Subject: Dancing toy robot for next year's range

Hello,

We make small motors and leads for other toy firms, and want a toy of our own that keeps our assembly line busy. We have in mind a dancing robot with six legs, for children of three and up. It should really step on its legs, forwards and back, twist at the waist, swing its arms, play tunes, and light its face, its chest and the floor beneath it. We plan 200,000 a year.

Each leg should step 75 to 100 times a minute. Shops give us a shelf space 190 mm wide, deep and high, and it must fit in that in any pose of its dance. With cells it may weigh 500 g at most.

It runs on three AA cells (each up to 14.5 mm across and 50.5 mm long), 4.5 V, and draws no more than 3 W in normal play. Please use our stock motor, as many as you need: body 20.4 x 15.4 x 25.1 mm, 6.15 mm bosses, 2 mm shaft standing out 11.8 mm. It gives 1 mN m at 7,000 rpm and 0.3 A, and stalls at about 2.8 mN m. We charge it at EUR 0.45.

Children will hold the legs while it runs and force the arms round. That must do no harm, nor may cells put in backwards. It has to pass EN 71-1 and EN IEC 62115. We test with 110 N pressed on the head, and 90 N of pull on an ear, the forehead trim, a leg and a hand. Parents must not be able to lose the battery screw. It is used indoors and dry.

The colours are deep pink, white and pale blue, and must not rub off.

We aim at EUR 6 ex works without cells. We have moulding, stamping and die-casting shops, and suppliers for machined, extruded, headed, printed, sheet-metal and wire parts, film, rubber and circuit boards.

Regards,
Product manager

**Design reasoning**

## What one step costs

At 434 g the toy weighs 4.3 N. If a crank lifts all of it with a throw of 5.5 mm, that takes 4.3 × 5.5 = 24 mN m. Friction in the pins and stems comes on top; I estimate peaks near 48 mN m, still to be measured.

The motor turns at 7,000 rpm and each leg should step 75 to 100 times a minute. Four stages of 3 to 1 give 81 to 1, so 86 steps a minute. Three stages would give 259. At about 0.9 a stage, the cranks get 1 × 81 × 0.65 = 53 mN m.

On average walking takes about 20, or 0.38 at the motor. That gives 7,000 × (2.8 − 0.38) / (2.8 − 1) = 9,400 rpm, or 116 steps a minute, so the chip pulses the motor to a mean of 3.5 V: 78 percent of the time on 4.5 V, and more as the cells run down. Unloaded, the motor would turn at 10,900 rpm on 4.5 V, and the average load takes 1,500 off. That leaves 10,900 × 3.5 / 4.5 − 1,500 = 7,000 rpm, or 86 steps a minute. Cells that are down to 3.2 V still give 77.

The hard loads are the child's: 110 N on the head, 90 N of pull, and hands that hold a moving limb.

## Six legs, one motor

| Question | Chosen | Alternative | Why it loses |
|---|---|---|---|
| Moving the legs | two rigid three-armed carriers, half a turn apart | a crank for each leg | six cranks that face six ways, and angle drives to reach them |
| Driving waist and arms | from the same carriers | a motor each for waist and arms | EUR 0.90 for two motors, 15 percent of the price aim, before their gears |
| Reduction | crown stage and three spur stages | worm | at about 35 percent, 81 to 1 gives 28 mN m, under the estimated peak |
| Cells | flat in the head | flat in the torso | three cells need a 67 mm circle; the torso is 63 mm inside |

Each carrier hangs on a plate that two parallel cranks take round a small circle. One pinion drives both crank gears, so the plate stays upright through the dead centres. The front carrier arches over the back one. At their closest, 0.5 mm remains in the middle: (49.2 − 5.5) − (37.7 + 5.5).

The back carrier's rear arm bends hardest when a child leans on the head. If it were 6.5 mm deep at its root, like its neighbours, 110 N would give about 45 MPa, fine for a moment in acetal. For a push held some seconds I count on 35 MPa, or about 85 N. So this arm is 7.7 mm deep out to a radius of 20 mm. Its section modulus there is 46 mm³ where 6.5 mm would give 33, or 1.4 times as much, and the stress falls to 45 / 1.4 = 32 MPa. At its lowest the arm passes 0.9 mm above the floor lamp's board.

The motor stands upright in the head, below the cells. Lying crosswise between the walking plates it would need 36.9 mm with its shaft, and they are 27.6 mm apart. The crown stage turns the drive through the right angle.

## Knees that must not fold over

Each leg hangs from a hip swivel by a 22 mm link, and a knuckle on the carrier guides it below the knee. Link and shin together reach 36.3 mm. In walking, a side leg stretches to 34.5 mm, which leaves 1.8 mm before dead centre. A foot pulled outward would carry the knee past that and pry the leg apart. So each link has a hidden spur that lands on the carrier's arm first.

## Waist and arms

A ball on the left plate runs in a track in the body shell. With the track leaning 30 degrees the body twists about 14 degrees each way; an upright track gives 12. The body rides on the base's rim, and a 3.6 mm pivot above the gearbox keeps its top centred.

A peg on each plate works a slotted lever at the shoulder. As the carriers are half a turn apart, so are the arms.

## Limbs that can be held

A spring presses two rings of sloping teeth together behind the third stage. They ride over at 9 N. With friction of 0.15 to 0.2 and a 3.3 mm mean radius, that is 24 to 26 mN m there, or 70 to 80 at the cranks before the last stage's losses. The stalled motor, pulsed to a mean of 3.5 V, would give 2.8 × 3.5 / 4.5 × 81 × 0.65 = 115, so the clutch slips first.

A forced arm clicks round on a ratchet at 90 N mm.

## Colour without paint

The price leaves no room for painting, so each colour is its own moulding. At 200,000 a year the tools are soon paid for. The same swivel serves as hip and knuckle, twelve times in a toy, and one link pin serves all 18 pinned leg joints.

| Pieces | Material | Process | Why |
|---|---|---|---|
| Body shells, crown cover, leg shells, ears, badge, arms, hands | ABS in pink, white, blue | injection moulding | tough, coloured through; walls mostly 1.5 to 1.8 mm |
| Base, leg cores, battery box, face mask | black ABS | injection moulding | same resin, hides the inside |
| Window, chest and floor lenses | PC | injection moulding | transparent and hard to break |
| Carriers, links, cranks, levers, most wheels | acetal | injection moulding | slides well on nylon and steel |
| Gearbox, swivels, motor pinion, second gear, clutch pinion | PA6 | injection moulding | tough partner for acetal |
| Walking plates | PA6 with 30 percent glass | injection moulding | stiff, as they hold the carriers from one side |
| Link pins, crank and clutch shafts, ball stud | steel C10C | cold heading | no machining |
| Battery contacts; clutch spring | spring steel | stamping; coiling | elastic |
| Face diffuser | PET film | die cutting | thin, flat, tinted |

Moulded walls have about 1 degree of draft, and bosses and ribs 0.6. Where a gate would mark a rim that fits a neighbour, it stands on a flat sunk 0.6 mm.

Motor, speaker, switch, gear pins, screws, plugs and sockets are stock parts.

## Light, sound and leads

One board carries the melody chip, the motor's bridge, protection against reversed cells and a resettable fuse. White lamps shine through violet film in the face; self-cycling colour lamps light the chest and floor.

Six leads cross the waist, in a free loop between two combs. Plugs for battery, speaker, motor and lamps have different widths, so only the lamps can change places, which does no harm.

In play the motor draws 0.3 A, the lamps 0.14 A and the sound about 0.2 A. That makes about 0.65 A, or 2.9 W at 4.5 V. With its legs held it draws about 0.85 A. The fuse is only sure to hold 0.75 A, so a long hold may stop the toy until it is switched off and the fuse cools.

## Closing it up

1. Hips and links go into the base, then the finished gearbox on top.
2. The carriers go on from below, then leg cores, leg shells, and the dish with its lens and lamp.
3. The main board and chest lamp go on the gearbox.
4. The battery box and right shell go on. With the toy on its right side, face, chest lens, speaker and switch are laid in, and the last leads are plugged in.
5. The left shell closes it, with three screws from the right. Badge, bezel, cells and crown cover follow.

For new cells a parent undoes one screw, which stays in the cover, and pulls a ribbon that lifts the cells.

## Against the brief

| Target | Verdict |
|---|---|
| 190 mm high | met: 169 mm standing, about 172 as it nods |
| 190 mm wide and deep | met: 136 mm across, 164 front to back with the legs flung out |
| 500 g | met by estimate: 365 + 69 = 434 g |
| 75 to 100 steps a minute for each leg | met by calculation: 86 at the average load, with the motor pulsed; to be counted |
| 3 W in normal play | met: 2.9 W at 4.5 V, with the motor at its rated load of 1 mN m, where walking averages 0.38 |
| Three AA cells, stock motor | met: 14.8 mm from cell to cell for 14.5, and a 56.5 mm bay with sprung contacts for 50.5; one stock motor |
| Steps both ways, twist, arms, tunes, lights | built in; reversing to be tested |
| Legs held, arms forced | to be tested |
| Cells backwards | met as drawn: shoulders 4.4 mm deep keep a reversed cell off the plus contacts, which reach about 4.2, and the board blocks reversed current; the 0.2 mm between is to be checked on the first mouldings |
| Battery screw | met: captive, as its 2.6 mm thread can't slip through the cover's 2.2 mm hole |
| Colours | met: coloured resin |
| Indoors and dry | met; there are no seals |
| 110 N on the head | not shown: 32 MPa in the back carrier's rear arm, of 35 for a held push, leaves 9 percent on an estimate, and a push nearer the back of the head loads that arm more; the wider arms below must be sized for it, then tested |
| 90 N pulls | missed on forehead trim and leg, which have no margin; ear and hand to be tested |
| EN 71-1, EN IEC 62115 | to be tested |
| EUR 6 | not costed yet; one motor, no paint and shared pieces serve it, but pieces, tools and assembly must be added up before release |

Weak spots, and what must change:

- **Badge pull:** the forehead beside the crown opening has no margin. Its wall must be thicker there; how much is to be worked out.
- **Foot pulled sideways:** the carrier's arm and the stems have none either. All six arms must be wider and the stems thicker, with wider slots for them in the base and the leg cores, and the floor lamp's duct moved out of their way. These sizes are to be worked out too.
- **Leg shell pull:** this pries hard on its single screw. The shell needs a second hold near the knee. Its shape is to be worked out, as the link and its spur sweep the space behind the core's front there.
- **Reversing:** the cells sit high, so a reversal in mid-nod could tip the toy. The chip stops the motor for 0.5 s first.

The model that follows has none of the changes for badge, foot and leg shell yet. Next:

1. Draw the stronger arms, stems, forehead and leg shells, with the base and leg cores to match, and test them under the brief's loads. This holds up the release.
2. Program the slower motor and count steps on fresh and spent cells. This holds up the release too.
3. Add up the cost of pieces, tools and assembly against the EUR 6. This also holds up the release.

design.py (build123d, millimetres) builds the pieces and their assembly, and ends with product, the parts list, where each made piece names the folder of its shop programs. Its other words: bodies: what moves as one, the first standing still; joins: how the copies of a body hold; joints: a tree, each at 0 in the pose drawn; loops: pins that close a linkage; couples: gears, screws, belts and cables; followers: pushed along until they touch; springs: their two ends; cables: drawn only; order: each copy with the way it comes from, and how far; show: about six seconds of the product at work; yearly: how many are made in a year; spec: the ratings, loads, sizes and flows of such a product; drives: what moves each axis; tools: tool points with their payload. Part 1 of 3:

FILE: design.py
"""Six-legged dancing toy robot: one motor steps two tripods of legs, twists the waist and swings both arms."""

import math
from functools import cache

from build123d import *

# The robot faces -y, and its own left is +x.

# Moulding and fits
DRAFT, PIN_DRAFT, SHUT_OFF = 1, 0.6, 4  # degrees on walls; on bosses, ribs and core pins; where a mould's halves shut on each other
GATE_FLAT = 0.6  # on a rim that fits, the gate's vestige stands on a flat that is sunk so far
WALL = 1.8  # body shells and crown cover
THIN = 1.5  # trim, arms, legs and gearbox
PLAY = 0.2  # on the diameter of a running fit
PRESS, ABS_PRESS = 0.05, 0.02  # on the plain diameter of a pin, in acetal or PA6, and in ABS or filled PA6; its knurl bites 0.2 more
GAP = 0.15  # between mouldings that only lie side by side, as end play, and in a gear's bore
BOSS_D, PILOT_D, CLEAR_D, WELL_D, SEAT = 5.2, 2.05, 2.9, 5.3, 2  # for 2.6 tapping screws; SEAT lies under the head
SMALL_BOSS_D, SMALL_PILOT_D, SMALL_CLEAR_D = 4.4, 1.75, 2.4  # for 2.2 and 2.3 tapping screws
PEG_D, LEAD_IN = 3, 0.4  # locating pegs; the chamfer on their ends and at the mouths of bores
WASHER_D, WASHER_HEAD, NECK_D, NECK_L = 6.5, 1.7, 1.8, 7  # the head of a washer screw; the neck of the captive screw

# Head: an egg behind a flat oval face that leans forward
FACE_TILT = 8
FACE = Plane(origin=(0, -41, 125), x_dir=(1, 0, 0), z_dir=(0, -math.cos(math.radians(FACE_TILT)), -math.sin(math.radians(FACE_TILT))))
WINDOW_W, WINDOW_H = 64, 42
SEAM_LEAN_L, SEAM_LIFT = 5, 0.18  # over this length from the seam the mould's halves shut on faces that lean; that lifts the window's edge so far
HEAD_W, HEAD_H, FULLNESS = 86, 72, 2.2
HEAD_WIDEST, HEAD_BACK, BEVEL = 34, 53, 3.5  # depths: face to widest section, from there to the back, face to crease
HEAD_TAPER_W, HEAD_TAPER_H = 60, 41.5  # lengths over which width and height would close toward the front
EYE_X, EYE_UP, EYE_D, EYE_LINE = 13.3, 3, 14.5, 1.7
MOUTH_TOP, MOUTH_W, MOUTH_H = -8, 7, 8.5
PANE_FRONT, PANE_BACK, FLANGE_FRONT, FLANGE_BACK, MASK_BACK, MASK_RIM, FILM = 0.3, 1.8, 3.2, 4.4, 3.3, 5.6, 0.3  # depths behind the face
DIFFUSER_INSET, DIFFUSER_HOLE = 3.3, 4.9

# Crown cover: half width, front and rear edge; crest rows are y, half width, middle z, half height
COVER_X, COVER_FRONT, COVER_REAR = 23.5, -36, 34.5
CREST = [(-37, 21.3, 154, 13.3), (-28, 21.3, 154.5, 14), (-16, 19.5, 154.5, 14.3), (-4, 16, 154.5, 13.8), (8, 12, 154, 13.3), (19, 8.5, 152, 12), (28, 7, 150, 8)]
COVER_SCREW_Y, COVER_SEAT_Z, COVER_SCREW_L = 29, 156, 12  # under its seat the screw's thread draws back 5.5 into a tube, and needs 5 to leave the box
COVER_LEAN, COVER_SWING = 35, 10  # the slope of the rear edge; the tilt at which the tab is free
COVER_TAB = (8, 1.8, 2.2)  # width, reach under the forehead's ledge, and thickness

# Badge rows: z, half width, y of its front
BADGE = [(136.5, 0.8, -46), (138, 4, -46.6), (141, 9.3, -47.3), (144.5, 13.8, -47.6), (148.5, 18.2, -47.3), (153, 21.5, -46.9), (157, 21.5, -46.4),
         (161, 19.5, -45.7), (164, 16, -44.6), (166, 11.5, -42.6), (167.2, 6, -39.8)]
BADGE_SCREW = (-41, 157)
HEART_W, HEART_H, HEART_DOME, HEART_PEGS = 21.5, 18, 3, 7
EAR_HEART_INLAY = 0.55  # the smaller heart that stands on each ear's heart, as a share of it
HEART_OUTLINE = [(0, 0.92), (0.2, 0.98), (0.48, 1), (0.8, 0.92), (1, 0.67), (0.88, 0.4), (0.48, 0.16), (0, 0)]  # shares of half width and height
BADGE_HEART = Plane(origin=(0, -47.05, 153), x_dir=(1, 0, 0), z_dir=(0, -1, 0.11))

# Ears: pod rows are x and share of the full outline; fin rows are run, half width, height over its open side
EAR_Y, EAR_Z, EAR_W, EAR_H, EAR_LEAN = -2.5, 134, 27, 29.5, 17
EAR_FLOOR, EAR_WIDEST, EAR_TOP = 36.5, 43, 51.5
POD = [(EAR_WIDEST, 1), (45.5, 0.99), (48, 0.96), (49.9, 0.89), (51, 0.8), (EAR_TOP, 0.72)]
FIN = [(0, 8, 6.8), (8, 7.5, 8.4), (16, 6.6, 9), (23, 5.7, 8.6), (28, 5, 7.4), (31.3, 4.4, 5.4), (32.7, 3.6, 2.8)]
FIN_PLANE = Plane(origin=(43.3, 3, 139), x_dir=(-0.13, 0.8, 0.58), z_dir=(1, 0.1625, 0))
EAR_SCREW, EAR_PEG, EAR_SEAT = (EAR_Y + 7, EAR_Z), (EAR_Y - 7, EAR_Z + 2), EAR_FLOOR - 2.4

# Torso and chest
WAIST_R, WAIST_Z0, WAIST_Z1 = 36, 59, 68
WAIST_RIB_R, WAIST_CORNER_R = 0.45, 0.7  # inside the ring: the roots of its rib, and its two corners
TORSO_R0, TORSO_R1, NECK_Z = 32.5, 33.8, 100
BEZEL_W, BEZEL_H, LENS_W, LENS_H, CHEST_Z = 35.5, 29, 30, 23, 84.7
CHEST_FRONT, CHEST_R, PRISM = -37, 45, 2.5
LENS_BACK, LENS_CORNER_R = WALL + 1.3, 0.65  # the lens ends this far inside the torso's skin; its inside corner
BODY_SCREWS = [(-26.5, 71.5), (27.3, 69.5), (32.3, 114)]  # y, z
BODY_PEGS, PEG_SLOT = [(-28.6, 100.2), (35.6, 148.4)], 0.6  # the first sets the shells in line; the hole of the second is drawn out toward it
SPIGOT, SPIGOT_D, SPIGOT_PLAY, BODY_CLEAR_D = 1.2, 5, 0.5, 3.1  # spigots and screws have room for the shells' scatter
WELL_LIP = (13.5, 4.4, -45)  # the head's well leaves the skin at a slant: x, width and direction of the cut that blunts its lip
SPEAKER_Y, SPEAKER_Z, SPEAKER_D, SPEAKER_RIM, SPEAKER_TAGS = 37, 132, 27, 2, [(-9.5, -2), (-9.5, 2)]
SWITCH_Y, SWITCH_Z, SWITCH_SIZE, SWITCH_KNOB, SWITCH_TRAVEL, SWITCH_PITCH = 28, 78, (11.6, 5, 5.6), 3, 3, 4

# Arms: the forearm lies below the shoulder axis; forearm rows are y, radius
SHOULDER_Y, SHOULDER_Z, SHOULDER_R, PAD_X, ARM_X = 0.5, 94.5, 10, 34.2, 43
ELBOW_Y, ARM_DROP, ELBOW_R = -11, 8, 5.8
FOREARM = [(-14.5, 5.5), (-17, 7.8), (-22, 10.5), (-28, 12.1), (-34, 12.6), (-39, 12.3), (-42, 11.6)]
CUFF_RINGS = (-33, -36.5)
CUFF_Y, HAND_R, HAND_FLANGE_R, HAND_FLANGE_Y, HAND_FLANGE, CLAW_Y, CLAW_R = -42, 9.8, 10.6, -39.1, 1.3, -56, 7.3
ARM_SCREW_Y = -27
JOURNAL_D, JOURNAL_X, JOURNAL_BORE, STUB_X = 11, 30.1, 7, 23.2
RATCHET_R, RATCHET_L, NOTCHES, NOTCH, FINGERS, FINGER_W, FINGER_T = 5.1, 2, 12, 0.3, 4, 3.4, 1  # a forced arm clicks round at 90 N mm
LEVER_X, LEVER_T, LEVER_HUB, FORK_AT, FORK_SPAN, FORK_W, FORK_FLARE = 21.4, 2.2, 3.1, 6, (6.5, 22), 4.3, 0.6  # the fork's slot passes below the axis
LEVER_DIP, ARM_DIP, DRIVE_PEG, DRIVE_PEG_D, DRIVE_PEG_X = 23, 7, (-9, 82), 3.6, 25.7  # dips near the middle of the swing, and the peg's y, z at mid stroke

# Waist: a ball on the left walking plate runs in a leaning track of the left shell, and twists the body on the base
BALL, BALL_D, STUD_D, STUD_X, STUD_BOSS_X = (26.3, 4, 77), 4.6, 3, 14.8, 19.3
TRACK_X, TRACK_LEAN, TWIST_STOP = 24.3, 30, 15.5
PIVOT_D, PIVOT_Z = 3.6, (134, 137)

# Legs. In a leg's own frame x points outward, z runs up the leg, and the origin is the centre of the foot
HIP_R, HIP_Z, LINK_L = 27, 50.5, 22
KNEE, SHIN_PIN = (1, 40.4), (-2, 26.4)
EYE_R, EYE_Z, MID_RISE = 50.5, 31.5, 5.6  # the carriers' knuckles at mid stroke; the front and back arms end higher
FOOT_R = 6.5
LEG_FRONT = [(-13, 48.9), (-5, 48.6), (2, 47.9), (7.5, 45.5), (11, 39.5), (12.4, 30), (12.2, 20), (11, 11), (9, 2.5), (5.8, -4), (2, -9)]
LEG_CROWN_R, LEG_BLEND, HOOD_X, LEG_GROOVE_Z, LEG_RIM_Z = 17, 1.7, 0, 11, -3.8
LEG_WIDTHS = [(-12, 12.8), (LEG_GROOVE_Z, 18.8), (52, 24.8)]  # z, width
SHIELD = [(6.5, 39), (6.3, 27.5), (1.7, 19.8)]  # y, z of one side of the raised shield
SHIELD_LINE, RELIEF, CHEVRONS = 1.7, 0.5, (3, -2)
LEG_SCREW_Z, LEG_PEG_Z, CORE_FRONT, CORE_BACK_WALL, CORE_CORNER_R = 6, 33, 6.8, 1.8, 0.9
LEG_RIB_X, LEG_RIB_T, LEG_RIB_PITCH = 4, 1.1, 3.2  # edge, thickness and spacing of the two ribs that tie the screw's boss to both side plates
CORE_RELIEF, CORE_RELIEF_R = [(CORE_FRONT, 12.4), (3.4, 9.2)], 4  # the core's front is hollowed for these ribs
HEEL_X, HEEL_Z = 2.6, -2.5  # the core's upright face, and the top of the ledge with which the shell's rim bears on it when the hood is pulled
PIN_D, FORK_IN, FORK_OUT, LINK_EYE_R = 2, 9.4, 13, 3
SPUR_L, SPUR_T, SPUR_ROOT, SPUR_TIP = 10.5, 3, 5, 2.6  # the knee's stop: it lands on the carrier's arm when the knee has opened to about 150 degrees
PIN_HEAD = (3.2, 0.7)  # diameter and height
STEM_D, STEM_ROOT, STEM_L = 4.8, 4.5, 6.2  # swivel: the stem's tip, pin axis to shoulder, then the stem
STEM_FOOT_D, STEM_FOOT_L, EYE_WALL = 6, 3, 1.3  # the stem is thicker at its shoulder
STEM_END = STEM_ROOT + STEM_L + GAP

# Base
DECK_Z0, DECK_Z1, DRUM_R, DRUM_Z, SLOT_W = 58.6, 60.2, 26.9, 31, 17
SKIRT_R, SKIRT_Z, RIM_R, RIM_Z0, RIM_Z1, KEY_W = 31.5, 56.5, 33.9, 61.25, 62.8, 4
POST_R, POST_Z, POST_ANGLES = 28.3, 24, (60, 120, 240, 300)
DISH_R, DISH_TOP, DISH_SEAT_Z, SOCKET_Z = 26.5, 24.6, 22, 26.5
DISH_Z, FLOOR_LENS_R, FLOOR_LENS_Z, FLOOR_LENS_TOP, FLOOR_LAMP_Z = 18.5, 14, 13, 19.3, 22.4
DECK_RIBS = [(1, -80), (1, -48), (-1, 135)]  # the gearbox's foot, and the angle at which the rib meets the skirt
DUCT, DUCT_BORE, DUCT_WALL = (10, -20.7), (5.2, 4), 1.3  # takes the floor lamp's plug and leads past the tripods

# Carriers at mid stroke: the front tripod arches over the back one
BAR_W, BAR_Z0, BAR_Z1, HUMP_Z, ARCH_Z0, ARCH_Z1, ARCH_X, ARCH_Y = 4, 31.2, 37.7, 40.5, 49.2, 52.7, 11.5, 13.4
ARM_W, ARM_TIP_W, ARM_ROOF, CELL_W, ARM_CELLS = 6.4, 4.8, 2.3, 2.2, [(3.5, 12.5), (14, 24.5), (26, 34), (35.5, 42.5)]  # the arms are cored from below, between these radii
REAR_ARM = (1.2, 20)  # the back carrier's rear arm is so much deeper, out to this radius, for a push held on the head
PLATE_X, PLATE_T, PLATE_W, PLATE_CHEEK = 13.8, 3, 11, 8.5  # the cheek widens a plate to the front, round its lower pin
TENON_T, TENON_W, TENON_PILOT, SOCKET, SOCKET_WALL = 4.5, 8.5, 6, 7.5, 1.6  # the socket's walls take the bending, and the screw only keeps it on
TENON = {1: (-6, 35.5), -1: (0, 52.5)}  # y and z of the end of the left and of the right plate

# Drive: four stages of 10 to 30 teeth, 81 to 1
MODULE, PINION_TEETH, WHEEL_TEETH, CENTRES, ROOT_R, DEDENDUM = 0.5, 10, 30, 10.1, 0.15, 1.4
SHIFT, BACKLASH = {PINION_TEETH: 0.3, WHEEL_TEETH: -0.1}, 0.1  # off the wheels' teeth; contact ratio 1.4, and 1.1 with all bearing play taken up
STAGE = WHEEL_TEETH / PINION_TEETH
THROW, CRANK_ANGLE = 5.5, 60  # the right crank pins as drawn, from +y toward +z
LOWER_CRANK = (0, 70.5)
CLUTCH = (0, LOWER_CRANK[1] + CENTRES)
UPPER_CRANK = (0, CLUTCH[1] + CENTRES)
SECOND = (CENTRES, CLUTCH[1])
CROWN_ANGLE = 76
CROWN = (SECOND[0] + CENTRES * math.cos(math.radians(CROWN_ANGLE)), SECOND[1] + CENTRES * math.sin(math.radians(CROWN_ANGLE)))
CASE_IN, CASE_OUT, CASE_SPLIT, CASE_TOP = 9.8, 11.3, -2, 133.4
CASE_OUTLINE = [(-10.3, DECK_Z1), (10.3, DECK_Z1), (20, 72), (20, 82), (24.6, 87), (24.6, CASE_TOP), (0.5, CASE_TOP), (0.5, 101.2), (-10.3, 101.2)]
CASE_SCREWS, CASE_SEAT_X, CASE_BOSS_X = [(-13.3, 86), (18, 64.8), (-2.5, 127)], -5.2, 5  # each stands 3 off the wall
CASE_EAR_D, CASE_EAR_WAYS, CASE_SPIGOT_D = 6.4, (0, 140, 0), 4.2  # each ear runs into the wall at its full width, in this direction
CASE_FEET, CASE_FOOT_Z = {1: (8.3, -14.4), -1: (-15.3, 15)}, 70  # x, y of the screw that holds each half on the deck
CROWN_X, SECOND_X, CLUTCH_X, CRANK_GEAR_X = (-7, -5.3, -0.8), (-3.4, -0.9, 3.5), (0.3, 3, 4.4, 8.7), (4.7, 8.4)  # where each gear's steps lie
CROWN_R, PINION_Z, GEAR_PIN_L = (7.2, 8.2), (95.6, 100.4), 20
HEX_AF, HEX_X, SHAFT_END_D, CRANK_HUB_D, CRANK_PIN_D, CRANK_HUB_X, CRANK_WEB_X = 3, 11.6, 2, 7, 5, 8.6, CASE_OUT + PLAY
MASTER_FLAT, TIMING_R, TIMING_D = 0.35, 5.3, 1.4  # one flat of the hexagon lies deeper; a jig's pins pass through case and crank gears
CLUTCH_SHAFT_X = (-CASE_IN, CASE_OUT - 0.1)
COLLAR = (3.6, 1)  # diameter and length of the spring's seat on the clutch shaft
SHAFT_L, CRANK_PIN_X = 2 * (PLATE_X - 0.3), PLATE_X + PLATE_T + GAP
SPRING_D, SPRING_WIRE, SPRING_L, SPRING_FREE = 3.5, 0.5, 6, 7.7
DOGS, DOG_R, DOG_H, DOG_TOP, DOG_SLOPE = 4, (2.7, 3.9), 0.6, 0.5, 30  # greased; they ride over at 9 N
MOTOR_Z, MOTOR_D, MOTOR_FLATS, MOTOR_L, MOTOR_BOSS_D, MOTOR_SHAFT, MOTOR_TAGS, MOTOR_HOLES = 106.4, 20.4, 15.4, 25.1, 6.15, 11.8, 15.2, 12.4  # 130 frame

# Battery box for three AA (IEC LR6) cells
CELL_D, CELL_L, CELL_PITCH, CELL_Y, CELL_Z = 14.3, 50.3, 14.8, -3.6, 144.7
BOX_Z0, BOX_Z1, BAY_L, BOX_END, BAY_FLOOR = 136, 149, 56.5, 1.5, CELL_Z - CELL_D / 2
BOX_X, BOX_SIDE, BOX_TABS, BOX_TAB_W, BOX_TAB_T = 23.7, 1.4, (-19, 14), 10, 2.2
BAY_CORNER_R, BOX_CORNER_R, NOTCH_W = BOX_END / 2, 1.5 * BOX_END, 2.9  # inside and outside; a lead's notch
COVER_TAB_Z, BAY_Y = BOX_Z1 + 0.1, (CELL_Y - BAY_L / 2, CELL_Y + BAY_L / 2)
CELLS = [(CELL_PITCH, 1), (0, -1), (-CELL_PITCH, 1)]  # x, and the way along y in which the plus end points
STRIP, CONTACT_W, CONTACT_R, CONTACT_PLATE, BARB, BARB_AT = 0.2, 5, 0.8, (7.9, 7.2), 0.35, 5  # a contact's leaf; the width and height of its plate, with a barb in each edge
BAND, LUG, LUG_HOLE, LUG_HOLE_IN = 2.2, 7.2, 1.1, 1.2  # the plate's head, which runs on as a bridge or as a solder lug
LEAF_Y, LEAF_Z, LEAF_FREE = 3.2, CELL_Z + 0.8, 8  # a free leaf stands 1 mm further out, and still presses the shortest cell with 1.5 N
SLOT_T, PIP_GAP, LIP_Y, SHOULDER_AT, CHEEK_W = 0.8, 6, 1.8, 4.4, 11.2  # a contact's slot; at a plus end its cheeks stand out as shoulders that only the pip passes
RIBBON_X, RIBBON_Y, RIBBON_W, RIBBON_T = (21, 8.1), -8, 8, 0.2  # x of its bonded and of its free end

# Boards and leads
BOARD_T, LAMP_L, LAMP_W, LAMP_HOLES = 1.2, 27, 16, 20
MAIN_L, MAIN_W, MAIN_HOLES = 32, 28, 25
MAIN_BOARD = Plane(origin=(16.8, 10, 118.5), x_dir=(0, 0, -1), z_dir=(1, 0, 0))
CHEST_LAMP = Plane(origin=(0.8, -17.5, 86), x_dir=(0, 0, -1), z_dir=(0, -1, 0))
FACE_BOARD_L, FACE_BOARD_W, FACE_BOARD_UP, FACE_POST_UP, FACE_LAMP_DEPTH = 38, 23, -4, -7.5, 13
FACE_LEDS = [(-EYE_X - 1.2, EYE_UP + 1), (EYE_X + 1.2, EYE_UP + 1), (0, MOUTH_TOP - MOUTH_H / 2)]  # behind each eye with its lashes, and behind the mouth
LAMP_PADS, FACE_PADS = [(-1.5, 6), (1.5, 6)], [(-16.5, 0.5), (-16.5, -2.5)]  # plus, then minus
# Sockets: x on the main board, its edge, and poles. Only the three lamps, which may change places without harm, share a count of poles
SOCKETS = {"floor": (12, -1, 2), "chest": (6.7, -1, 2), "face": (1.4, -1, 2), "battery": (-4.6, -1, 3), "speaker": (-11.8, -1, 4), "motor": (-4.5, 1, 5)}
SOCKET_SIZE, PLUG_NOSE, PLUG_HEAD, PLUG_PITCH, PLUG_KEY = (4.3, 5.5, 3.5), (3.3, 3, 2.3), 1.2, 1.25, 0.6  # wire-to-board pair, as Molex PicoBlade; widths for two poles
WIRE_D, WIRE_BEND = 0.9, 2.8  # 28 AWG, and the radius of its bends
COMB_T, COMB_SLOT, COMB_REACH = 1.4, 1.75, 1.6  # slotted ribs, each slot gripping a pair of leads; how far the teeth stand past them
CASE_COMB_X, CASE_COMB_Y = MAIN_BOARD.origin.X + BOARD_T + SOCKET_SIZE[2] / 2, -10.7  # on the gearbox, in line with the plugs
WAIST_COMB_X, WAIST_COMB_Z, WAIST_COMB_SLOTS = 28, 124, {"face": -14, "battery": -10, "speaker": -6}  # in the right shell; the leads hang free between these two combs
SWITCH_COMB, SWITCH_COMB_ZS = (22, 20), (90, 106)  # x, y and heights of two more in the right shell, for the leads to and from the switch
FACE_POSTS = [(side * LAMP_HOLES / 2, FACE_POST_UP) for side in (-1, 1)]
FLOOR_POSTS = [(side * LAMP_HOLES / 2, 0) for side in (-1, 1)]


def polar(radius, angle):
    return radius * math.cos(math.radians(angle)), radius * math.sin(math.radians(angle))


def taper(length, angle=DRAFT):
    return abs(length) * math.tan(math.radians(angle))


def rod(start, end, d, draft=0):
    """A round boss, peg or hole from start to end: d across at its end, and wider at its start by the draft."""
    way = Vector(end) - Vector(start)
    plane = Plane(origin=start, z_dir=way)
    if draft:
        return Solid.make_cone(d / 2 + taper(way.length, draft), d / 2, way.length, plane)
    return Solid.make_cylinder(d / 2, way.length, plane)


def rod_x(at, start, end, d, draft=0):
    """The same along x, at (y, z)."""
    return rod((start, *at), (end, *at), d, draft)


def rod_z(at, start, end, d, draft=0):
    """The same along z, at (x, y)."""
    return rod((*at, start), (*at, end), d, draft)


def pilot(mouth, end, d=PILOT_D):
    """A tapping screw's hole: d across at its mouth, and narrower inward by the core pin's draft."""
    return rod(mouth, end, d - 2 * taper(math.dist(mouth, end), PIN_DRAFT), PIN_DRAFT)


def funnel(mouth, way, d, size=LEAD_IN):
    """The lead-in of a hole of diameter d that runs from its mouth in that direction."""
    return Solid.make_cone(d / 2 + size, d / 2 - 0.2, size + 0.2, Plane(origin=mouth, z_dir=way))


def dowel(start, end, d, size=LEAD_IN):
    """A peg or spigot with a chamfered end."""
    body = rod(start, end, d)
    return body.chamfer(size, None, [body.edges().filter_by(GeomType.CIRCLE).sort_by_distance(end)[0]])


def rib(axis, start, end, across, up, draft=DRAFT):
    """A block along "x", "y" or "z" that narrows by its draft from start to end; across and up are its spans on the other two axes, in order."""
    wires = []
    for level, inset in ((start, 0), (end, taper(end - start, draft))):
        a, b, c, d = across[0] + inset, across[1] - inset, up[0] + inset, up[1] - inset
        corners = [(a, c), (b, c), (b, d), (a, d)]
        wires.append(Wire.make_polygon([{"x": (level, u, v), "y": (u, level, v), "z": (u, v, level)}[axis] for u, v in corners]))
    return Solid.make_loft(wires, ruled=True)


def rounded(block, radius, mouth):
    """A block with all its edges rounded, but for those round the face that looks toward mouth."""
    return block.fillet(radius, block.edges() - block.faces().sort_by(Axis((0, 0, 0), mouth))[-1].edges())


def gate_flat(radius, wide, narrow):
    """What a gate's flat takes off a rim at +y. It has draft from the height `wide` to the height `narrow`."""
    return rib("z", narrow, wide, about(0, radius), (radius - GATE_FLAT - taper(wide - narrow), radius + 1))


def about(middle, size):
    return middle - size / 2, middle + size / 2


def flare(axis, mouth, way, across, up, size=LEAD_IN):
    """The lead-in of a square pocket with these spans."""
    return rib(axis, mouth, mouth + way * (size + 0.2), (across[0] - size, across[1] + size), (up[0] - size, up[1] + size), 45)


def oval_points(width, height, fullness=2, egg=0):
    points = []
    for k in range(24):
        c, s = polar(1, 180 + 15 * k)
        r = (abs(c) ** fullness + abs(s) ** fullness) ** (-1 / fullness)
        points.append((width / 2 * r * c * (1 + egg * r * s), height / 2 * r * s))
    return points


def oval(plane, width, height, fullness=2, egg=0):
    """A closed smooth outline: fullness 2 is an ellipse, 3 is well filled, and egg widens the upper half."""
    points = [plane.from_local_coords(p) for p in oval_points(width, height, fullness, egg)]
    return Wire([Edge.make_spline(points, periodic=True, parameters=list(range(25)))])


def heart(plane, width, height):
    half = [(width / 2 * u, height * (v - 0.5)) for u, v in HEART_OUTLINE]
    sides = [half, [(-u, v) for u, v in half[::-1]]]
    return Wire([Edge.make_spline([plane.from_local_coords(p) for p in side], parameters=list(range(len(side)))) for side in sides])


def facing_front(y, z=0):
    return Plane(origin=(0, y, z), x_dir=(1, 0, 0), z_dir=(0, -1, 0))


# The outer figure. Each body takes an inset: 0 gives the skin, a wall's thickness the room inside it.

@cache
def head(inset=0):
    back = HEAD_BACK - inset
    first = BEVEL + 0.85 * inset
    depths = [first + (HEAD_WIDEST - first) * t for t in (0, 0.12, 0.28, 0.5, 0.75, 1)]
    depths += [HEAD_WIDEST + back * math.sin(math.radians(a)) for a in (10, 21, 32, 43, 54, 64, 73, 81, 87)]
    sections = []
    for depth in depths:
        run = abs(depth - HEAD_WIDEST)
        wide, high = ((1 - (run / (length - inset if depth < HEAD_WIDEST else back)) ** FULLNESS) ** (1 / FULLNESS) for length in (HEAD_TAPER_W, HEAD_TAPER_H))
        sections.append(oval(FACE.offset(-depth), (HEAD_W - 2 * inset) * wide, (HEAD_H - 2 * inset) * high, FULLNESS))
    face = oval(FACE.offset(0.5 - 1.2 * inset), WINDOW_W - 2, WINDOW_H - 2, FULLNESS)
    return Solid.make_loft(sections).fuse(Solid.make_loft([face, sections[0]], ruled=True))


@cache
def torso(inset=0):
    """The barrel between waist ring and head."""
    with BuildPart() as part:
        with BuildSketch(Plane.XZ):
            with BuildLine():
                side = ThreePointArc((TORSO_R0 - 0.3 - inset, WAIST_Z1 - 4), (TORSO_R1 - 0.3 - inset, CHEST_Z), (TORSO_R1 - inset, NECK_Z + 13))
                Polyline(side @ 1, (0, NECK_Z + 13), (0, WAIST_Z1 - 4), side @ 0)
            make_face()
        revolve(axis=Axis.Z)
    return part.part.rotate(Axis.Z, 180)


def ear_section(x, share=1, grow=0):
    plane = Plane(origin=(x, EAR_Y, EAR_Z), x_dir=(0, *polar(1, -EAR_LEAN)), z_dir=(1, 0, 0))
    return oval(plane, EAR_W * share + 2 * grow, EAR_H * share + 2 * grow, 2.3, 0.12)


@cache
def figure(inset=0):
    """The left half of head, torso and waist, with the shoulder pad and the ear's recess."""
    with BuildPart() as part:
        with BuildSketch(Plane.XZ):
            top, ring = WAIST_Z1 - inset, WAIST_R - inset
            Polygon((0, WAIST_Z0 - 3 + inset), (ring, WAIST_Z0 + 0.2 + inset), (ring, top - 0.3), (TORSO_R0 - 4, top + 0.5), (0, top + 0.5), align=None)
            if inset == WALL:  # rib that rides on the base's rim, greased
                Polygon((SKIRT_R - 0.1, RIM_Z1 + 0.3), (WAIST_R, RIM_Z1 - 0.15), (WAIST_R, RIM_Z1 + 1.9), (SKIRT_R - 0.1, RIM_Z1 + 1.45), align=None, mode=Mode.SUBTRACT)
                low, *roots, high = vertices().group_by(Axis.X)[-1].sort_by(Axis.Y)
                fillet(roots, WAIST_RIB_R)
                fillet([vertices().sort_by_distance(corner)[0] for corner in (low, high)], WAIST_CORNER_R)
            elif not inset:
                fillet(vertices().group_by(Axis.X)[-1], 1.1)
        revolve(axis=Axis.Z)
        part.part = part.part.rotate(Axis.Z, 180)
        add(torso(inset))
        add(head(inset))
        add(rod_x((SHOULDER_Y, SHOULDER_Z), 20, PAD_X - inset, 2 * (SHOULDER_R + 0.3 - inset), 2))
        add(Solid.make_loft([ear_section(EAR_FLOOR - inset, grow=0.1 + inset), ear_section(HEAD_W / 2 + 2, grow=0.5 + inset)], ruled=True), mode=Mode.SUBTRACT)
        split(bisect_by=Plane.YZ)
    return part.part


@cache
def crest(inset=0):
    """The ridge on the crown: arches whose sides run down into the head with draft."""
    sections = []
    for y, half, z, high in CREST:
        arch = [facing_front(y, z).from_local_coords(p) for p in oval_points(2 * (half - inset), 2 * (high - inset), FULLNESS)]
        arch = arch[12:] + arch[:1]
        corners = [arch[-1], arch[-1] + Vector(-0.4, 0, -14), arch[0] + Vector(0.4, 0, -14), arch[0]]
        top = Edge.make_spline(arch, parameters=list(range(len(arch))))
        sections.append(Wire([top, *(Edge.make_line(a, b) for a, b in zip(corners, corners[1:]))]))
    return Solid.make_loft(sections)


@cache
def badge(inset=0):
    """The left of the shield on the forehead, before it is cut off at the front edge of the crown cover."""
    rows = BADGE[2:-1] if inset else BADGE
    sections = []
    for z, half, front in rows:
        shrink = inset * (1 + abs(z - 154) / 14)
        sections.append(oval(Plane(origin=(0, COVER_FRONT + 1, z + inset * (0.5 if z < 142 else -0.3 if z > 163 else 0))), 2 * (half - shrink), 2 * (COVER_FRONT + 1 - front - inset * (1.4 if z > 163 else 1)), 3))
    body = Solid.make_loft(sections)
    return body & rib("x", -1, 25, (-50, -20), (sections[0].center().Z, sections[-1].center().Z), 3)


@cache
def pod(inset=0):
    """The ear's cup from its widest section outward."""
    rows = POD if not inset else [(x, share) for x, share in POD if x < EAR_TOP - inset - 0.5] + [(EAR_TOP - inset, 0.9)]
    return Solid.make_loft([ear_section(x, share, -inset) for x, share in rows])


@cache
def fin(inset=0):
    rows = FIN[:-2] + [(FIN[-1][0] - inset * 1.1, 3.6, 4)] if inset else FIN
    across = [Plane(origin=FIN_PLANE.from_local_coords((run, 0, -0.5)), x_dir=(1, 0, 0), z_dir=(0, FIN_PLANE.x_dir.Y, FIN_PLANE.x_dir.Z)) for run, _, _ in rows]
    return Solid.make_loft([oval(plane, 2 * (high + 0.5 - inset), 2 * (half - inset), 2.6) for plane, (_, half, high) in zip(across, rows)])


@cache
def arm(inset=0):
    """The left arm about its shoulder axis, with the forearm level and the seam at x = 0."""
    inner = PAD_X + 0.3 - ARM_X
    with BuildPart() as shoulder:
        with BuildSketch():
            with BuildLine():
                Spline((0, SHOULDER_R - inset), (3.1 - 0.7 * inset, 8.4 - 0.7 * inset), (4.6 - inset, 5.2), tangents=[(1, -0.15), (0.15, -1)])
                TangentArc((6.3 - inset, 0), (4.6 - inset, 5.2), tangent=(0, 1))
                Polyline((6.3 - inset, 0), (inner + inset, 0), (inner + inset, SHOULDER_R - 0.2 - inset), (0, SHOULDER_R - inset))
            make_face()
        revolve(axis=Axis.X)
    reach = math.hypot(ELBOW_Y, ARM_DROP)
    with BuildPart() as upper:
        with BuildSketch():
            with BuildLine():
                Polyline((reach + ELBOW_R - inset, 0), (4, 0), (4, 3.9 - inset), (reach, ELBOW_R - inset))
                RadiusArc((reach, ELBOW_R - inset), (reach + ELBOW_R - inset, 0), ELBOW_R - inset)
            make_face()
        revolve(axis=Axis.X)
    with BuildPart() as fore:
        with BuildSketch():
            with BuildLine():
                side = Spline([(r - inset * (1.25 if y > -20 else 1), y) for y, r in FOREARM])
                Polyline(side @ 1, (0, CUFF_Y - 1.6), (0, ELBOW_Y), (5 - inset * 1.25, ELBOW_Y), side @ 0)
            make_face()
        revolve(axis=Axis.Y)
    toward_elbow = Plane(origin=(0, 0, 0), x_dir=(0, ELBOW_Y, -ARM_DROP), z_dir=(1, 0, 0)).location * Rot(40, 0, 0)
    return (Rot(150, 0, 0) * shoulder.part).fuse(toward_elbow * upper.part, Pos(0, 0, -ARM_DROP) * Rot(0, 50, 0) * fore.part)


@cache
def leg(inset=0):
    """The leg's armour, crowned across its front and tapering to the foot, before its rim is trimmed."""
    line = Edge.make_spline([(x, 0, z) for x, z in LEG_FRONT], parameters=list(range(len(LEG_FRONT))))
    spots = [(Vector(x, 0, z), line.tangent_at(Vector(x, 0, z)).cross(Vector(0, -1, 0))) for x, z in LEG_FRONT]
    profiles = []
    for y in (-13, -6.5, 0, 6.5, 13):
        sag = y * y / (2 * LEG_CROWN_R) + inset * math.hypot(1, y / LEG_CROWN_R)
        points = [spot + Vector(0, y, 0) + inward * sag for spot, inward in spots]
        corners = [points[-1], Vector(-16, y, -11), points[0]]
        front = Edge.make_spline(points, parameters=list(range(len(points))))
        profiles.append(Wire([front, *(Edge.make_line(a, b) for a, b in zip(corners, corners[1:]))]))
    flanks = []
    for z, width in LEG_WIDTHS:
        half = width / 2 - inset
        flanks.append(Wire.make_polygon([(-17, -half - 0.4, z), (15, -half + 0.9, z), (15, half - 0.9, z), (-17, half + 0.4, z)]))
    body = (Solid.make_loft(profiles) & Solid.make_loft(flanks, ruled=True)).solid()
    front = body.faces().sort_by_distance((LEG_FRONT[5][0], 0, LEG_FRONT[5][1]))[0]
    return body.fillet(max(LEG_BLEND - inset, 0.5), [edge for edge in front.edges() if abs(edge.center().Y) > 4])


def leg_trim():
    """The armour's outline from the side, open toward the front."""
    with BuildPart() as part:
        with BuildSketch(Plane.XZ):
            Polygon((-9.8, 44.2), (-7.8, LEG_GROOVE_Z), (-5.5, LEG_RIM_Z + taper(11, SHUT_OFF)), (40, LEG_RIM_Z - taper(34.5, SHUT_OFF)), (40, 90), (HOOD_X, 90), (HOOD_X, 44.6), align=None)
            fillet(vertices().sort_by(Axis.X)[0], 3)
            fillet(vertices().sort_by_distance((-5.5, LEG_RIM_Z))[0], 5.5)
        extrude(amount=50, both=True)
    return part.part


# Pose

def stroke(side, turn=0):
    """Where the left (1) or right (-1) carrier stands off its mid stroke, when the cranks have turned on so far."""
    return Vector(0, *polar(-side * THROW, CRANK_ANGLE + turn))


def carrier_of(k):
    """Legs count from the front toward the left. The right carrier has legs 0, 2 and 4."""
    return 1 if k % 2 else -1


def eye_at(k):
    """Where the axes of a leg's knuckle cross, at mid stroke."""
    return Vector(*polar(EYE_R, 60 * k - 90), EYE_Z + (0 if k % 3 else MID_RISE))


def hip_at(k):
    return Vector(*polar(HIP_R, 60 * k - 90), HIP_Z)


def leg_angles(k, turn=0):
    """A leg's swing about the upright, the rise of its upper link, and the lean of its core."""
    span = eye_at(k) + stroke(carrier_of(k), turn) - hip_at(k)
    out, shin = math.hypot(span.X, span.Y), math.dist(KNEE, SHIN_PIN)
    lift = math.atan2(span.Z, out) + math.acos((LINK_L ** 2 + span.length ** 2 - shin ** 2) / (2 * LINK_L * span.length))
    lean = math.atan2(LINK_L * math.sin(lift) - span.Z, LINK_L * math.cos(lift) - out) - math.atan2(KNEE[1] - SHIN_PIN[1], KNEE[0] - SHIN_PIN[0])
    return math.degrees(math.atan2(span.Y, span.X)), math.degrees(lift), math.degrees(lean)


def leg_pose(k):
    """The places of a leg's hip swivel, upper link, core and knuckle."""
    swing, lift, lean = leg_angles(k)
    swivel, knuckle = (Pos(at) * Rot(0, 0, swing) for at in (hip_at(k), eye_at(k) + stroke(carrier_of(k))))
    return swivel, swivel * Rot(0, -lift, 0), knuckle * Rot(0, -lean, 0) * Pos(-SHIN_PIN[0], 0, -SHIN_PIN[1]), knuckle * Rot(0, 180, 0)


def twist(turn=0):
    """How far the body has turned on the base, to the left, when the ball lies in its track."""
    x, y, z = Vector(BALL) + stroke(1, turn)
    track_y = BALL[1] + (z - BALL[2]) * math.tan(math.radians(TRACK_LEAN))
    return math.degrees(math.atan2(y, x) - math.asin(track_y / math.hypot(x, y)))


def lever_dip(side, turn=0):
    """How far a lever's fork points below level, when the walking plate's peg lies in it."""
    peg, (cos, sin) = Vector(side * (LEVER_X + LEVER_T / 2), *DRIVE_PEG) + stroke(side, turn), polar(1, twist(turn))
    ahead, below = SHOULDER_Y - (peg.Y - peg.X * sin) / cos, SHOULDER_Z - peg.Z
    return math.degrees(math.atan2(below, ahead) - math.asin(FORK_AT / math.hypot(ahead, below)))


def arm_pose(side):
    return Pos(side * ARM_X, SHOULDER_Y, SHOULDER_Z) * Rot(lever_dip(side) - LEVER_DIP + ARM_DIP, 0, 0)


# Body

def cover_column(gap=0, draft=DRAFT):
    """What the crown cover takes out of the head. Its rear edge slopes and has round corners, so that the cover swings up freely and is led forward as it closes."""
    outlines, (low, high) = [], (140, 175)
    for x in (-COVER_X + gap, 0, COVER_X - gap):
        front, rear, lean = COVER_FRONT + gap + taper(x, draft), COVER_REAR - gap - taper(x, draft), taper((high - low) / 2, COVER_LEAN)
        outlines.append(Wire.make_polygon([(x, front - 0.3, low), (x, front + 0.3, high), (x, rear + lean, high), (x, rear - lean, low)]))
    column = Solid.make_loft(outlines, ruled=True)
    for y, radius in ((COVER_FRONT, 1.5), (COVER_REAR, 3)):
        column = column.fillet(radius - gap, [column.edges().sort_by_distance((side * COVER_X, y, 158))[0] for side in (1, -1)])
    return column


def chest_opening():
    """The chest lens's heart with its cleft bridged, so that the shells can close on it."""
    width, height = LENS_W + 2 * GAP, LENS_H + 2 * GAP
    top = CHEST_Z + height / 2
    opening = Solid.extrude(Face(heart(facing_front(-40, CHEST_Z), width, height)), (0, 14, 0))
    return opening.fuse(rib("x", 0, width / 4, (-40, -26), (top - 5, top + 0.2))).cut(torso(LENS_BACK + 0.2))


def shell_openings():
    """All that is open toward the seam: window, waist, crown, chest, switch and sound slots."""
    window = Solid.extrude(Face(oval(FACE.offset(3), WINDOW_W, WINDOW_H, FULLNESS)), FACE.z_dir * -7)
    window = window.fuse(FACE.location * rib("x", 0, SEAM_LEAN_L, about(0, WINDOW_H + 2 * SEAM_LIFT), (-4, 3), SHUT_OFF))
    slots = [rib("x", 0, length, (SPEAKER_Y + 3.7, 50), about(SPEAKER_Z + 3.6 * k, 1.8)) for k, length in zip(range(-2, 3), (7, 10, 11, 10, 7))]
    knob = rib("x", 0, (SWITCH_KNOB + SWITCH_TRAVEL) / 2 + 0.4, (SWITCH_Y, 38), about(SWITCH_Z, SWITCH_KNOB + 0.5))
    return [window, rod_z((0, 0), 40, RIM_Z0 + 0.5, 2 * SKIRT_R + 0.6).rotate(Axis.Z, 180), cover_column(), chest_opening(), knob, *slots]


def track(grow, length):
    """The ball's track, or with a wall round it the block that it is cut in."""
    return Pos(0, *BALL[1:]) * Rot(-TRACK_LEAN, 0, 0) * rib("x", *((WAIST_R, TRACK_X) if grow else (TRACK_X - 0.1, WAIST_R)), about(0, BALL_D + PLAY + 0.1 + grow), about(0, length), PIN_DRAFT)


def shell_comb(x, z, slots):
    """A level rib in a shell, with a slot for each pair of leads that passes it at that x."""
    tip = x - COMB_REACH
    plate = rib("x", HEAD_W / 2, tip, (min(slots) - 2.6, max(slots) + 2.6), about(z, COMB_T + 0.3), PIN_DRAFT)
    return plate.cut(*(rib("x", tip - 0.1, x + WIRE_D / 2, about(y, COMB_SLOT + 0.05), about(z, 3 * COMB_T), PIN_DRAFT) for y in slots))


def peg_slot(width, depth, draft):
    """An oblong round the second peg, in line with the first: that wide at the seam, and narrower inward by the draft."""
    first, second = (Vector(0, *at) for at in BODY_PEGS)
    with BuildSketch(Plane(origin=second, x_dir=first - second, z_dir=(1, 0, 0)), mode=Mode.PRIVATE) as slot:
        SlotCenterToCenter(PEG_SLOT, width)
    return extrude(slot.sketch, amount=depth, taper=draft, mode=Mode.PRIVATE)


def shell_fittings(side):
    """The ribs, seats and bosses inside a shell, each running out into the wall"""
    out = HEAD_W / 2
    with BuildPart() as part:
        add(rib("x", WAIST_R, SKIRT_R + 0.6, about(0, KEY_W), (RIM_Z0 - 1, RIM_Z1 + 0.8)))  # the waist's stop, in the rim's notch
        add(rod_x((SHOULDER_Y, SHOULDER_Z), PAD_X, JOURNAL_X + 0.1, JOURNAL_D + 2 * 1.7, DRAFT))
        if side > 0:
            mouth = Pos(0, *BALL[1:]) * Rot(-TRACK_LEAN, 0, 0) * flare("x", TRACK_X, 1, about(0, BALL_D + PLAY), about(0, 20), 0.6)
            add(track(3, 17).cut(track(0, 20), mouth))
        else:
            add([shell_comb(WAIST_COMB_X, WAIST_COMB_Z, WAIST_COMB_SLOTS.values()), *(shell_comb(SWITCH_COMB[0], z, SWITCH_COMB[1:]) for z in SWITCH_COMB_ZS)])
        add(rod_x(EAR_SCREW, EAR_FLOOR - 1, EAR_SEAT, 11, 60))  # pad under the ear's screw
        add(FACE.location * rib("x", out, 26, about(0, 30), (-MASK_RIM - 1.6, -MASK_RIM), PIN_DRAFT))  # behind the face
        add(FACE.location * rib("x", 35, 4.5, (WINDOW_H / 2 - 3.5, WINDOW_H), (-MASK_RIM - 2.6, -MASK_RIM), PIN_DRAFT))  # stiffens the forehead, and hooks it behind the face
        ledge = COVER_TAB_Z + COVER_TAB[2] + PLAY
        add(rib("x", 18, 0, (COVER_FRONT - 4, COVER_FRONT + 1), (ledge - 0.15, ledge + 5), PIN_DRAFT))  # flat ledge over the cover's tab
        for span in ((BOX_Z1 - 1.2, BOX_Z1 + 1.4), (BOX_Z1 - 5, BOX_Z1 - 2.8)):  # two braces at the crown opening's corner
            add(rib("x", 38, BOX_X + 0.3, (COVER_FRONT - 1.4, BOX_TABS[0] - BOX_TAB_W / 2 - 0.6), span, PIN_DRAFT))
        for y in BOX_TABS:  # sockets for the battery box
            add(rib("x", out, BOX_X + 0.2, about(y, BOX_TAB_W + 3.6), (BOX_Z1 - BOX_TAB_T - 1.8, BOX_Z1 + 1.8)))
            pocket = about(y, BOX_TAB_W + 0.3), (BOX_Z1 - BOX_TAB_T - 0.1, BOX_Z1 + 0.1)
            add([rib("x", BOX_X, out, *pocket, PIN_DRAFT), flare("x", BOX_X + 0.2, 1, *pocket, 0.6)], mode=Mode.SUBTRACT)
        add(rib("x", 28, 0, (SPEAKER_Y + 1, SPEAKER_Y + SPEAKER_RIM + 1.7), about(SPEAKER_Z, 40), PIN_DRAFT))  # the speaker's seat
        add([rod((0, SPEAKER_Y, SPEAKER_Z), (0, SPEAKER_Y + depth, SPEAKER_Z), d) for depth, d in ((SPEAKER_RIM + 0.05, SPEAKER_D + PLAY), (6, SPEAKER_D - 2.4))], mode=Mode.SUBTRACT)
        add(rib("x", 28, SPEAKER_D / 2 - 1.2, (SPEAKER_Y - 1.6, SPEAKER_Y + 0.1), about(SPEAKER_Z, 12), PIN_DRAFT))
        length, depth, height = SWITCH_SIZE
        add(rib("x", 24, 0, (SWITCH_Y - depth / 2 - 1.9, 36), about(SWITCH_Z, height + 3.6)))
        add([rib("x", 0, length / 2 + 0.1, (SWITCH_Y - depth / 2 - 0.15, 36), about(SWITCH_Z, height + 0.3)),
             rib("x", 0, 24, (SWITCH_Y - depth / 2 + 0.5, 36), about(SWITCH_Z, height - 1.6)),
             flare("x", 0, 1, (SWITCH_Y - depth / 2 - 0.15, 36), about(SWITCH_Z, height + 0.3)),
             rib("x", 0, length / 2 - 0.6 if side > 0 else 24, (SWITCH_Y - 6, SWITCH_Y), about(SWITCH_Z, 2.9))], mode=Mode.SUBTRACT)  # on the right, a channel for its leads
        for at in BODY_SCREWS:
            add(rod_x(at, 26, 0, BOSS_D if side > 0 else WELL_D + 2.8, PIN_DRAFT))
            if side > 0:
                add(pilot((0, *at), (15, *at)), mode=Mode.SUBTRACT)
        if side > 0:
            add(rod_x((BODY_SCREWS[-1][0] + 2.1, BODY_SCREWS[-1][1] - 2.1), 26, 0, 2.6, PIN_DRAFT))  # ties the head's boss to the wall
            add([rod_x(at, 26, 0, PEG_D + 0.8, PIN_DRAFT) for at in BODY_PEGS])
        else:
            at, hole = BODY_PEGS[0], PEG_D + GAP
            add([rod_x(at, 26, 0, BOSS_D, PIN_DRAFT), peg_slot(BOSS_D, 26, -PIN_DRAFT)])
            add([pilot((0, *at), (26, *at), hole), funnel((0, *at), (1, 0, 0), hole, 0.3), peg_slot(hole, 26, PIN_DRAFT), peg_slot(hole + 0.6, 0.5, 45)], mode=Mode.SUBTRACT)
    return part.part


def shell_wells():
    wells, (x, width, angle) = [rod_x(at, 30, SPIGOT + SEAT, WELL_D, PIN_DRAFT) for at in BODY_SCREWS], WELL_LIP
    lip = Pos(0, *BODY_SCREWS[-1]) * Rot(angle, 0, 0) * rib("x", 30, x, (0, WELL_D), about(0, width), PIN_DRAFT)
    return [*wells[:-1], wells[-1].fuse(lip)]


def shell_bores():
    """For the shoulder's journal and the badge's screw."""
    return [rod_x((SHOULDER_Y, SHOULDER_Z), PAD_X + 1, JOURNAL_X, JOURNAL_D + 0.1, PIN_DRAFT), rod_x(BADGE_SCREW, 0, 3, CLEAR_D)]


def ear_holes():
    return [rod_x(at, EAR_FLOOR - 3, EAR_FLOOR + 1, d) for at, d in ((EAR_SCREW, CLEAR_D), (EAR_PEG, PEG_D + 0.1))]


def shell_skin():
    """The outside of a shell, before it is hollowed and opened."""
    with BuildPart(mode=Mode.PRIVATE) as part:
        add(figure())
        with BuildSketch(Plane.YZ):  # lug that the badge's screw passes
            Polygon((-43.1, 146), (-44, 152), (-44, 160), (-39.3, 160), (COVER_FRONT + 0.5, 155.5), (COVER_FRONT + 0.5, 146), align=None)
            fillet(vertices().group_by(Axis.Y)[-1], 2.2)
        extrude(amount=SEAT, taper=DRAFT)
        add(rib("x", 0, 9, about(BADGE_SCREW[0] + 0.6, 4.2), (146.8, BADGE_SCREW[1] - 4.2)))  # the lug's foot
    return part.part

def shell(side):
    """A body shell, drawn on the left. The right one has the screw wells."""
    with BuildPart() as part:
        add(shell_skin())
        add(figure(WALL).cut(shell_fittings(side)), mode=Mode.SUBTRACT)
        add(shell_openings(), mode=Mode.SUBTRACT)
        add(shell_bores() + ear_holes(), mode=Mode.SUBTRACT)
        if side > 0:
            add([dowel((0, *at), (-SPIGOT, *at), SPIGOT_D) for at in BODY_SCREWS] + [dowel((0, *at), (-4, *at), PEG_D, 0.8) for at in BODY_PEGS])
            add([rod_x(at, -4, 0, PILOT_D) for at in BODY_SCREWS], mode=Mode.SUBTRACT)
        else:
            add(shell_wells(), mode=Mode.SUBTRACT)
            add([rod_x(at, 0, SPIGOT, SPIGOT_D + SPIGOT_PLAY) for at in BODY_SCREWS] + [rod_x(at, 0, 5, BODY_CLEAR_D) for at in BODY_SCREWS], mode=Mode.SUBTRACT)
            add([funnel((0, *at), (1, 0, 0), SPIGOT_D + SPIGOT_PLAY, 0.3) for at in BODY_SCREWS], mode=Mode.SUBTRACT)
    return part.part


def make_left_shell():
    return shell(1)


def make_right_shell():
    return mirror(shell(-1), Plane.YZ)


def crest_room(inset):
    """The crest's hollow, which stops behind the cover's front wall."""
    return crest(inset) & rib("z", 135, 180, (-40, 40), (COVER_FRONT + inset - 0.1, 40), DRAFT)


def make_crown_cover():
    screw, under_seat, (tab_w, reach, tab_t) = (0, COVER_SCREW_Y), COVER_SEAT_Z - THIN, COVER_TAB
    with BuildPart() as room:
        add([head(WALL), crest_room(WALL)])
        add([rod_z(screw, 170, under_seat, WELL_D + 2.6, PIN_DRAFT), rod_z(screw, under_seat, BOX_Z1, BOSS_D + 0.2, PIN_DRAFT)], mode=Mode.SUBTRACT)
        for y in (CELL_Y - 15, CELL_Y + 15):  # ribs that keep the cells down
            add(rib("z", 170, CELL_Z + CELL_D / 2 + 0.4, about(0, 38), about(y, 1.4), PIN_DRAFT), mode=Mode.SUBTRACT)
    with BuildPart() as part:
        add([head(), crest()])
        add(room.part, mode=Mode.SUBTRACT)
        add(rib("z", 158, COVER_TAB_Z, about(0, 10), (COVER_FRONT - 1, COVER_FRONT + THIN)))  # tongue
        add(cover_column(GAP), mode=Mode.INTERSECT)
        with BuildSketch(Plane.YZ):  # square tab that hooks under the forehead's ledge
            tip, top = COVER_FRONT - reach, COVER_TAB_Z + tab_t
            Polygon((COVER_FRONT + 1, COVER_TAB_Z), (COVER_FRONT + 1, top), (tip + 0.3, top), (tip, top - 0.3), (tip, COVER_TAB_Z), align=None)
        extrude(amount=tab_w / 2, both=True)
        add([rod_z(screw, 170, COVER_SEAT_Z, WELL_D, PIN_DRAFT), rod_z(screw, BOX_Z1, under_seat, CLEAR_D, PIN_DRAFT), rod_z(screw, 150, 160, NECK_D + 0.4)], mode=Mode.SUBTRACT)
    return part.part


def heart_pegs(plane, start, end, d):
    return [plane.location * rod_z((0, y), start, end, d) for y in about(0, HEART_PEGS)]


def badge_seat(grow=0):
    """What the badge lies against: the head, the crown cover and the face window."""
    return [cover_column(-grow), head(-0.1 - grow), FACE.location * rib("x", -1, 14, about(0, WINDOW_H + 2), (-3, 0.9 + grow))]


def badge_well():
    return rod_x(BADGE_SCREW, 25, 2 * SEAT, WELL_D - 0.2, PIN_DRAFT)


def badge_half(side):
    with BuildPart() as room:
        add(badge(THIN))
        add(rod_x(BADGE_SCREW, 25, SEAT + 0.05, BOSS_D if side > 0 else WELL_D + 2.4, PIN_DRAFT), mode=Mode.SUBTRACT)
        if side > 0:
            add(rib("x", 25, SEAT + 0.5, (BADGE_SCREW[0] - 8, BADGE_SCREW[0]), about(BADGE_SCREW[1] + 1.3, 1.7), PIN_DRAFT), mode=Mode.SUBTRACT)  # ties the boss to the front
    with BuildPart() as part:
        add(badge())
        add(room.part, mode=Mode.SUBTRACT)
        split(bisect_by=Plane.YZ)
        add(badge_seat(), mode=Mode.SUBTRACT)
        add(heart_pegs(BADGE_HEART, 1, -2, PEG_D + 0.1), mode=Mode.SUBTRACT)
        if side > 0:
            add(pilot((SEAT, *BADGE_SCREW), (16.5, *BADGE_SCREW)), mode=Mode.SUBTRACT)
        else:
            add([badge_well(), rod_x(BADGE_SCREW, 0, 5, CLEAR_D)], mode=Mode.SUBTRACT)
    return part.part


def make_left_badge():
    return badge_half(1)


def make_right_badge():
    return mirror(badge_half(-1), Plane.YZ)


def heart_pad(share, rise):
    """That share of the heart's outline, under a dome that is raised so far."""
    width, height = share * HEART_W, share * HEART_H
    with BuildPart() as part:
        add(Solid.make_loft([heart(Plane.XY, width, height), heart(Plane.XY.offset(HEART_DOME + 1), width - 1, height - 1)]))
        with BuildSketch(Plane.XZ):
            with BuildLine():
                dome = TangentArc((0, HEART_DOME + rise), (HEART_W / 2 + 2, 0.2 + rise), tangent=(1, 0))
                Polyline(dome @ 1, (HEART_W / 2 + 2, -1), (0, -1), dome @ 0)
            make_face()
        revolve(axis=Axis.Z, mode=Mode.INTERSECT)
    return part.part


def make_badge_heart():
    with BuildPart() as part:
        add(heart_pad(1, 0))
        add(heart_pegs(Plane.XY, 0, -1.6, PEG_D))
    return part.part


def make_ear_heart():
    with BuildPart() as part:
        add([heart_pad(1, 0), heart_pad(EAR_HEART_INLAY, RELIEF)])
        add(heart_pegs(Plane.XY, 0, -1.6, PEG_D))
    return part.part


def ear_heart_plane(side):
    return Plane(origin=(side * EAR_TOP, EAR_Y - 1, EAR_Z - 1), x_dir=Vector(0, *polar(side, -EAR_LEAN)), z_dir=(side, 0, 0))


def behind_fin():
    return FIN_PLANE.location * Pos(0, 0, -20) * Solid.make_box(160, 160, 20).moved(Pos(-80, -80, 0))


def fin_room(inset):
    """The fin's hollow, which begins outside the pod."""
    return fin(inset) - Solid.make_loft([ear_section(30, grow=inset / 4), ear_section(56, grow=inset / 4 + 0.5)], ruled=True)


def make_left_ear():
    with BuildPart() as room:
        add([pod(THIN), Solid.make_loft([ear_section(EAR_FLOOR - 1, grow=0.15 - THIN), ear_section(EAR_WIDEST, grow=-THIN)], ruled=True)])
        add([rod_x(EAR_SCREW, EAR_TOP, EAR_FLOOR, BOSS_D, PIN_DRAFT), rod_x(EAR_PEG, EAR_TOP, EAR_FLOOR, PEG_D + 0.5, PIN_DRAFT)], mode=Mode.SUBTRACT)
        add([rib("x", EAR_TOP, EAR_FLOOR + 5, about(EAR_SCREW[0], 1.1), about(EAR_Z, 2 * EAR_H), PIN_DRAFT),
             rib("x", EAR_TOP, EAR_FLOOR + 5, (EAR_SCREW[0], EAR_W), about(EAR_Z, 1.1), PIN_DRAFT)], mode=Mode.SUBTRACT)  # ribs from the boss to the wall
    with BuildPart() as part:
        add(fin())
        add([fin_room(1.3), behind_fin()], mode=Mode.SUBTRACT)
        add([pod(), Solid.make_loft([ear_section(EAR_FLOOR, grow=-0.12), ear_section(EAR_WIDEST)], ruled=True)])
        add(room.part, mode=Mode.SUBTRACT)
        add(rod_x(EAR_PEG, EAR_FLOOR, EAR_FLOOR - WALL, PEG_D))
        add([pilot((EAR_FLOOR, *EAR_SCREW), (EAR_TOP - THIN, *EAR_SCREW)), *heart_pegs(ear_heart_plane(1), 1, -2, PEG_D + 0.1)], mode=Mode.SUBTRACT)
    return part.part


def make_right_ear():
    return mirror(make_left_ear(), Plane.YZ)


# Face, in the frame FACE: z points out of the head

def face_oval(depth, grow):
    return oval(Plane.XY.offset(-depth), WINDOW_W + 2 * grow, WINDOW_H + 2 * grow, FULLNESS)


def face_disc(front, back, grow):
    return Solid.make_loft([face_oval(front, grow - taper(back - front)), face_oval(back, grow)], ruled=True)


def make_face_window():
    with BuildPart() as part:
        add([face_disc(PANE_FRONT, FLANGE_BACK, -0.1), face_disc(FLANGE_FRONT, FLANGE_BACK, 1.2)])
        add(face_disc(PANE_BACK, FLANGE_BACK + 1, -1.4), mode=Mode.SUBTRACT)
    return part.part


def face_features():
    """The openings that the light shines through: two eyes with lashes and glints, and the mouth."""
    with BuildSketch() as features:
        with Locations((EYE_X, EYE_UP)):
            Circle(EYE_D / 2)
        for lash in ([(3.6, 5), (6.6, 6), (8.1, 8.6), (7.1, 8.8), (5.8, 7.2), (2.8, 6.4)], [(5.6, 2.6), (8.6, 3), (10.9, 5.2), (10.2, 5.9), (8.2, 4.6), (5, 4.3)]):
            with Locations((EYE_X, EYE_UP)):
                Polygon(*lash, align=None)
        with Locations((EYE_X, EYE_UP)):
            Circle(EYE_D / 2 - EYE_LINE, mode=Mode.SUBTRACT)
            Rectangle(EYE_D + 1, 1.2, mode=Mode.SUBTRACT)
        with Locations((EYE_X - 1.8, EYE_UP + 1)):
            Circle(1.7)
        with Locations((EYE_X + 1.6, EYE_UP - 2)):
            Circle(1.1)
        mirror(about=Plane.YZ)
        with BuildLine():
            corners = [(x, MOUTH_TOP) for x in about(0, MOUTH_W)]
            ThreePointArc(corners[0], (0, MOUTH_TOP - 1.5), corners[1])
            Spline(corners[1], (MOUTH_W / 3, MOUTH_TOP - 0.65 * MOUTH_H), (0, MOUTH_TOP - MOUTH_H), (-MOUTH_W / 3, MOUTH_TOP - 0.65 * MOUTH_H), corners[0])
        make_face()
    return features.sketch


def make_face_mask():
    with BuildPart() as part:
        add([face_disc(PANE_BACK + 0.05, FLANGE_BACK, -1.55), face_disc(FLANGE_BACK, MASK_RIM, 1.2)])  # its rim keeps the light from the window's edge
        add(face_disc(MASK_BACK, MASK_RIM + 1, -2.9), mode=Mode.SUBTRACT)
        extrude(face_features(), amount=FLANGE_BACK, dir=(0, 0, -1), mode=Mode.SUBTRACT)
        add([rod_z(at, -MASK_BACK, -FACE_LAMP_DEPTH, SMALL_BOSS_D, PIN_DRAFT) for at in FACE_POSTS])
        add([pilot((*at, -FACE_LAMP_DEPTH), (*at, -MASK_BACK - 1), SMALL_PILOT_D) for at in FACE_POSTS], mode=Mode.SUBTRACT)
    return part.part
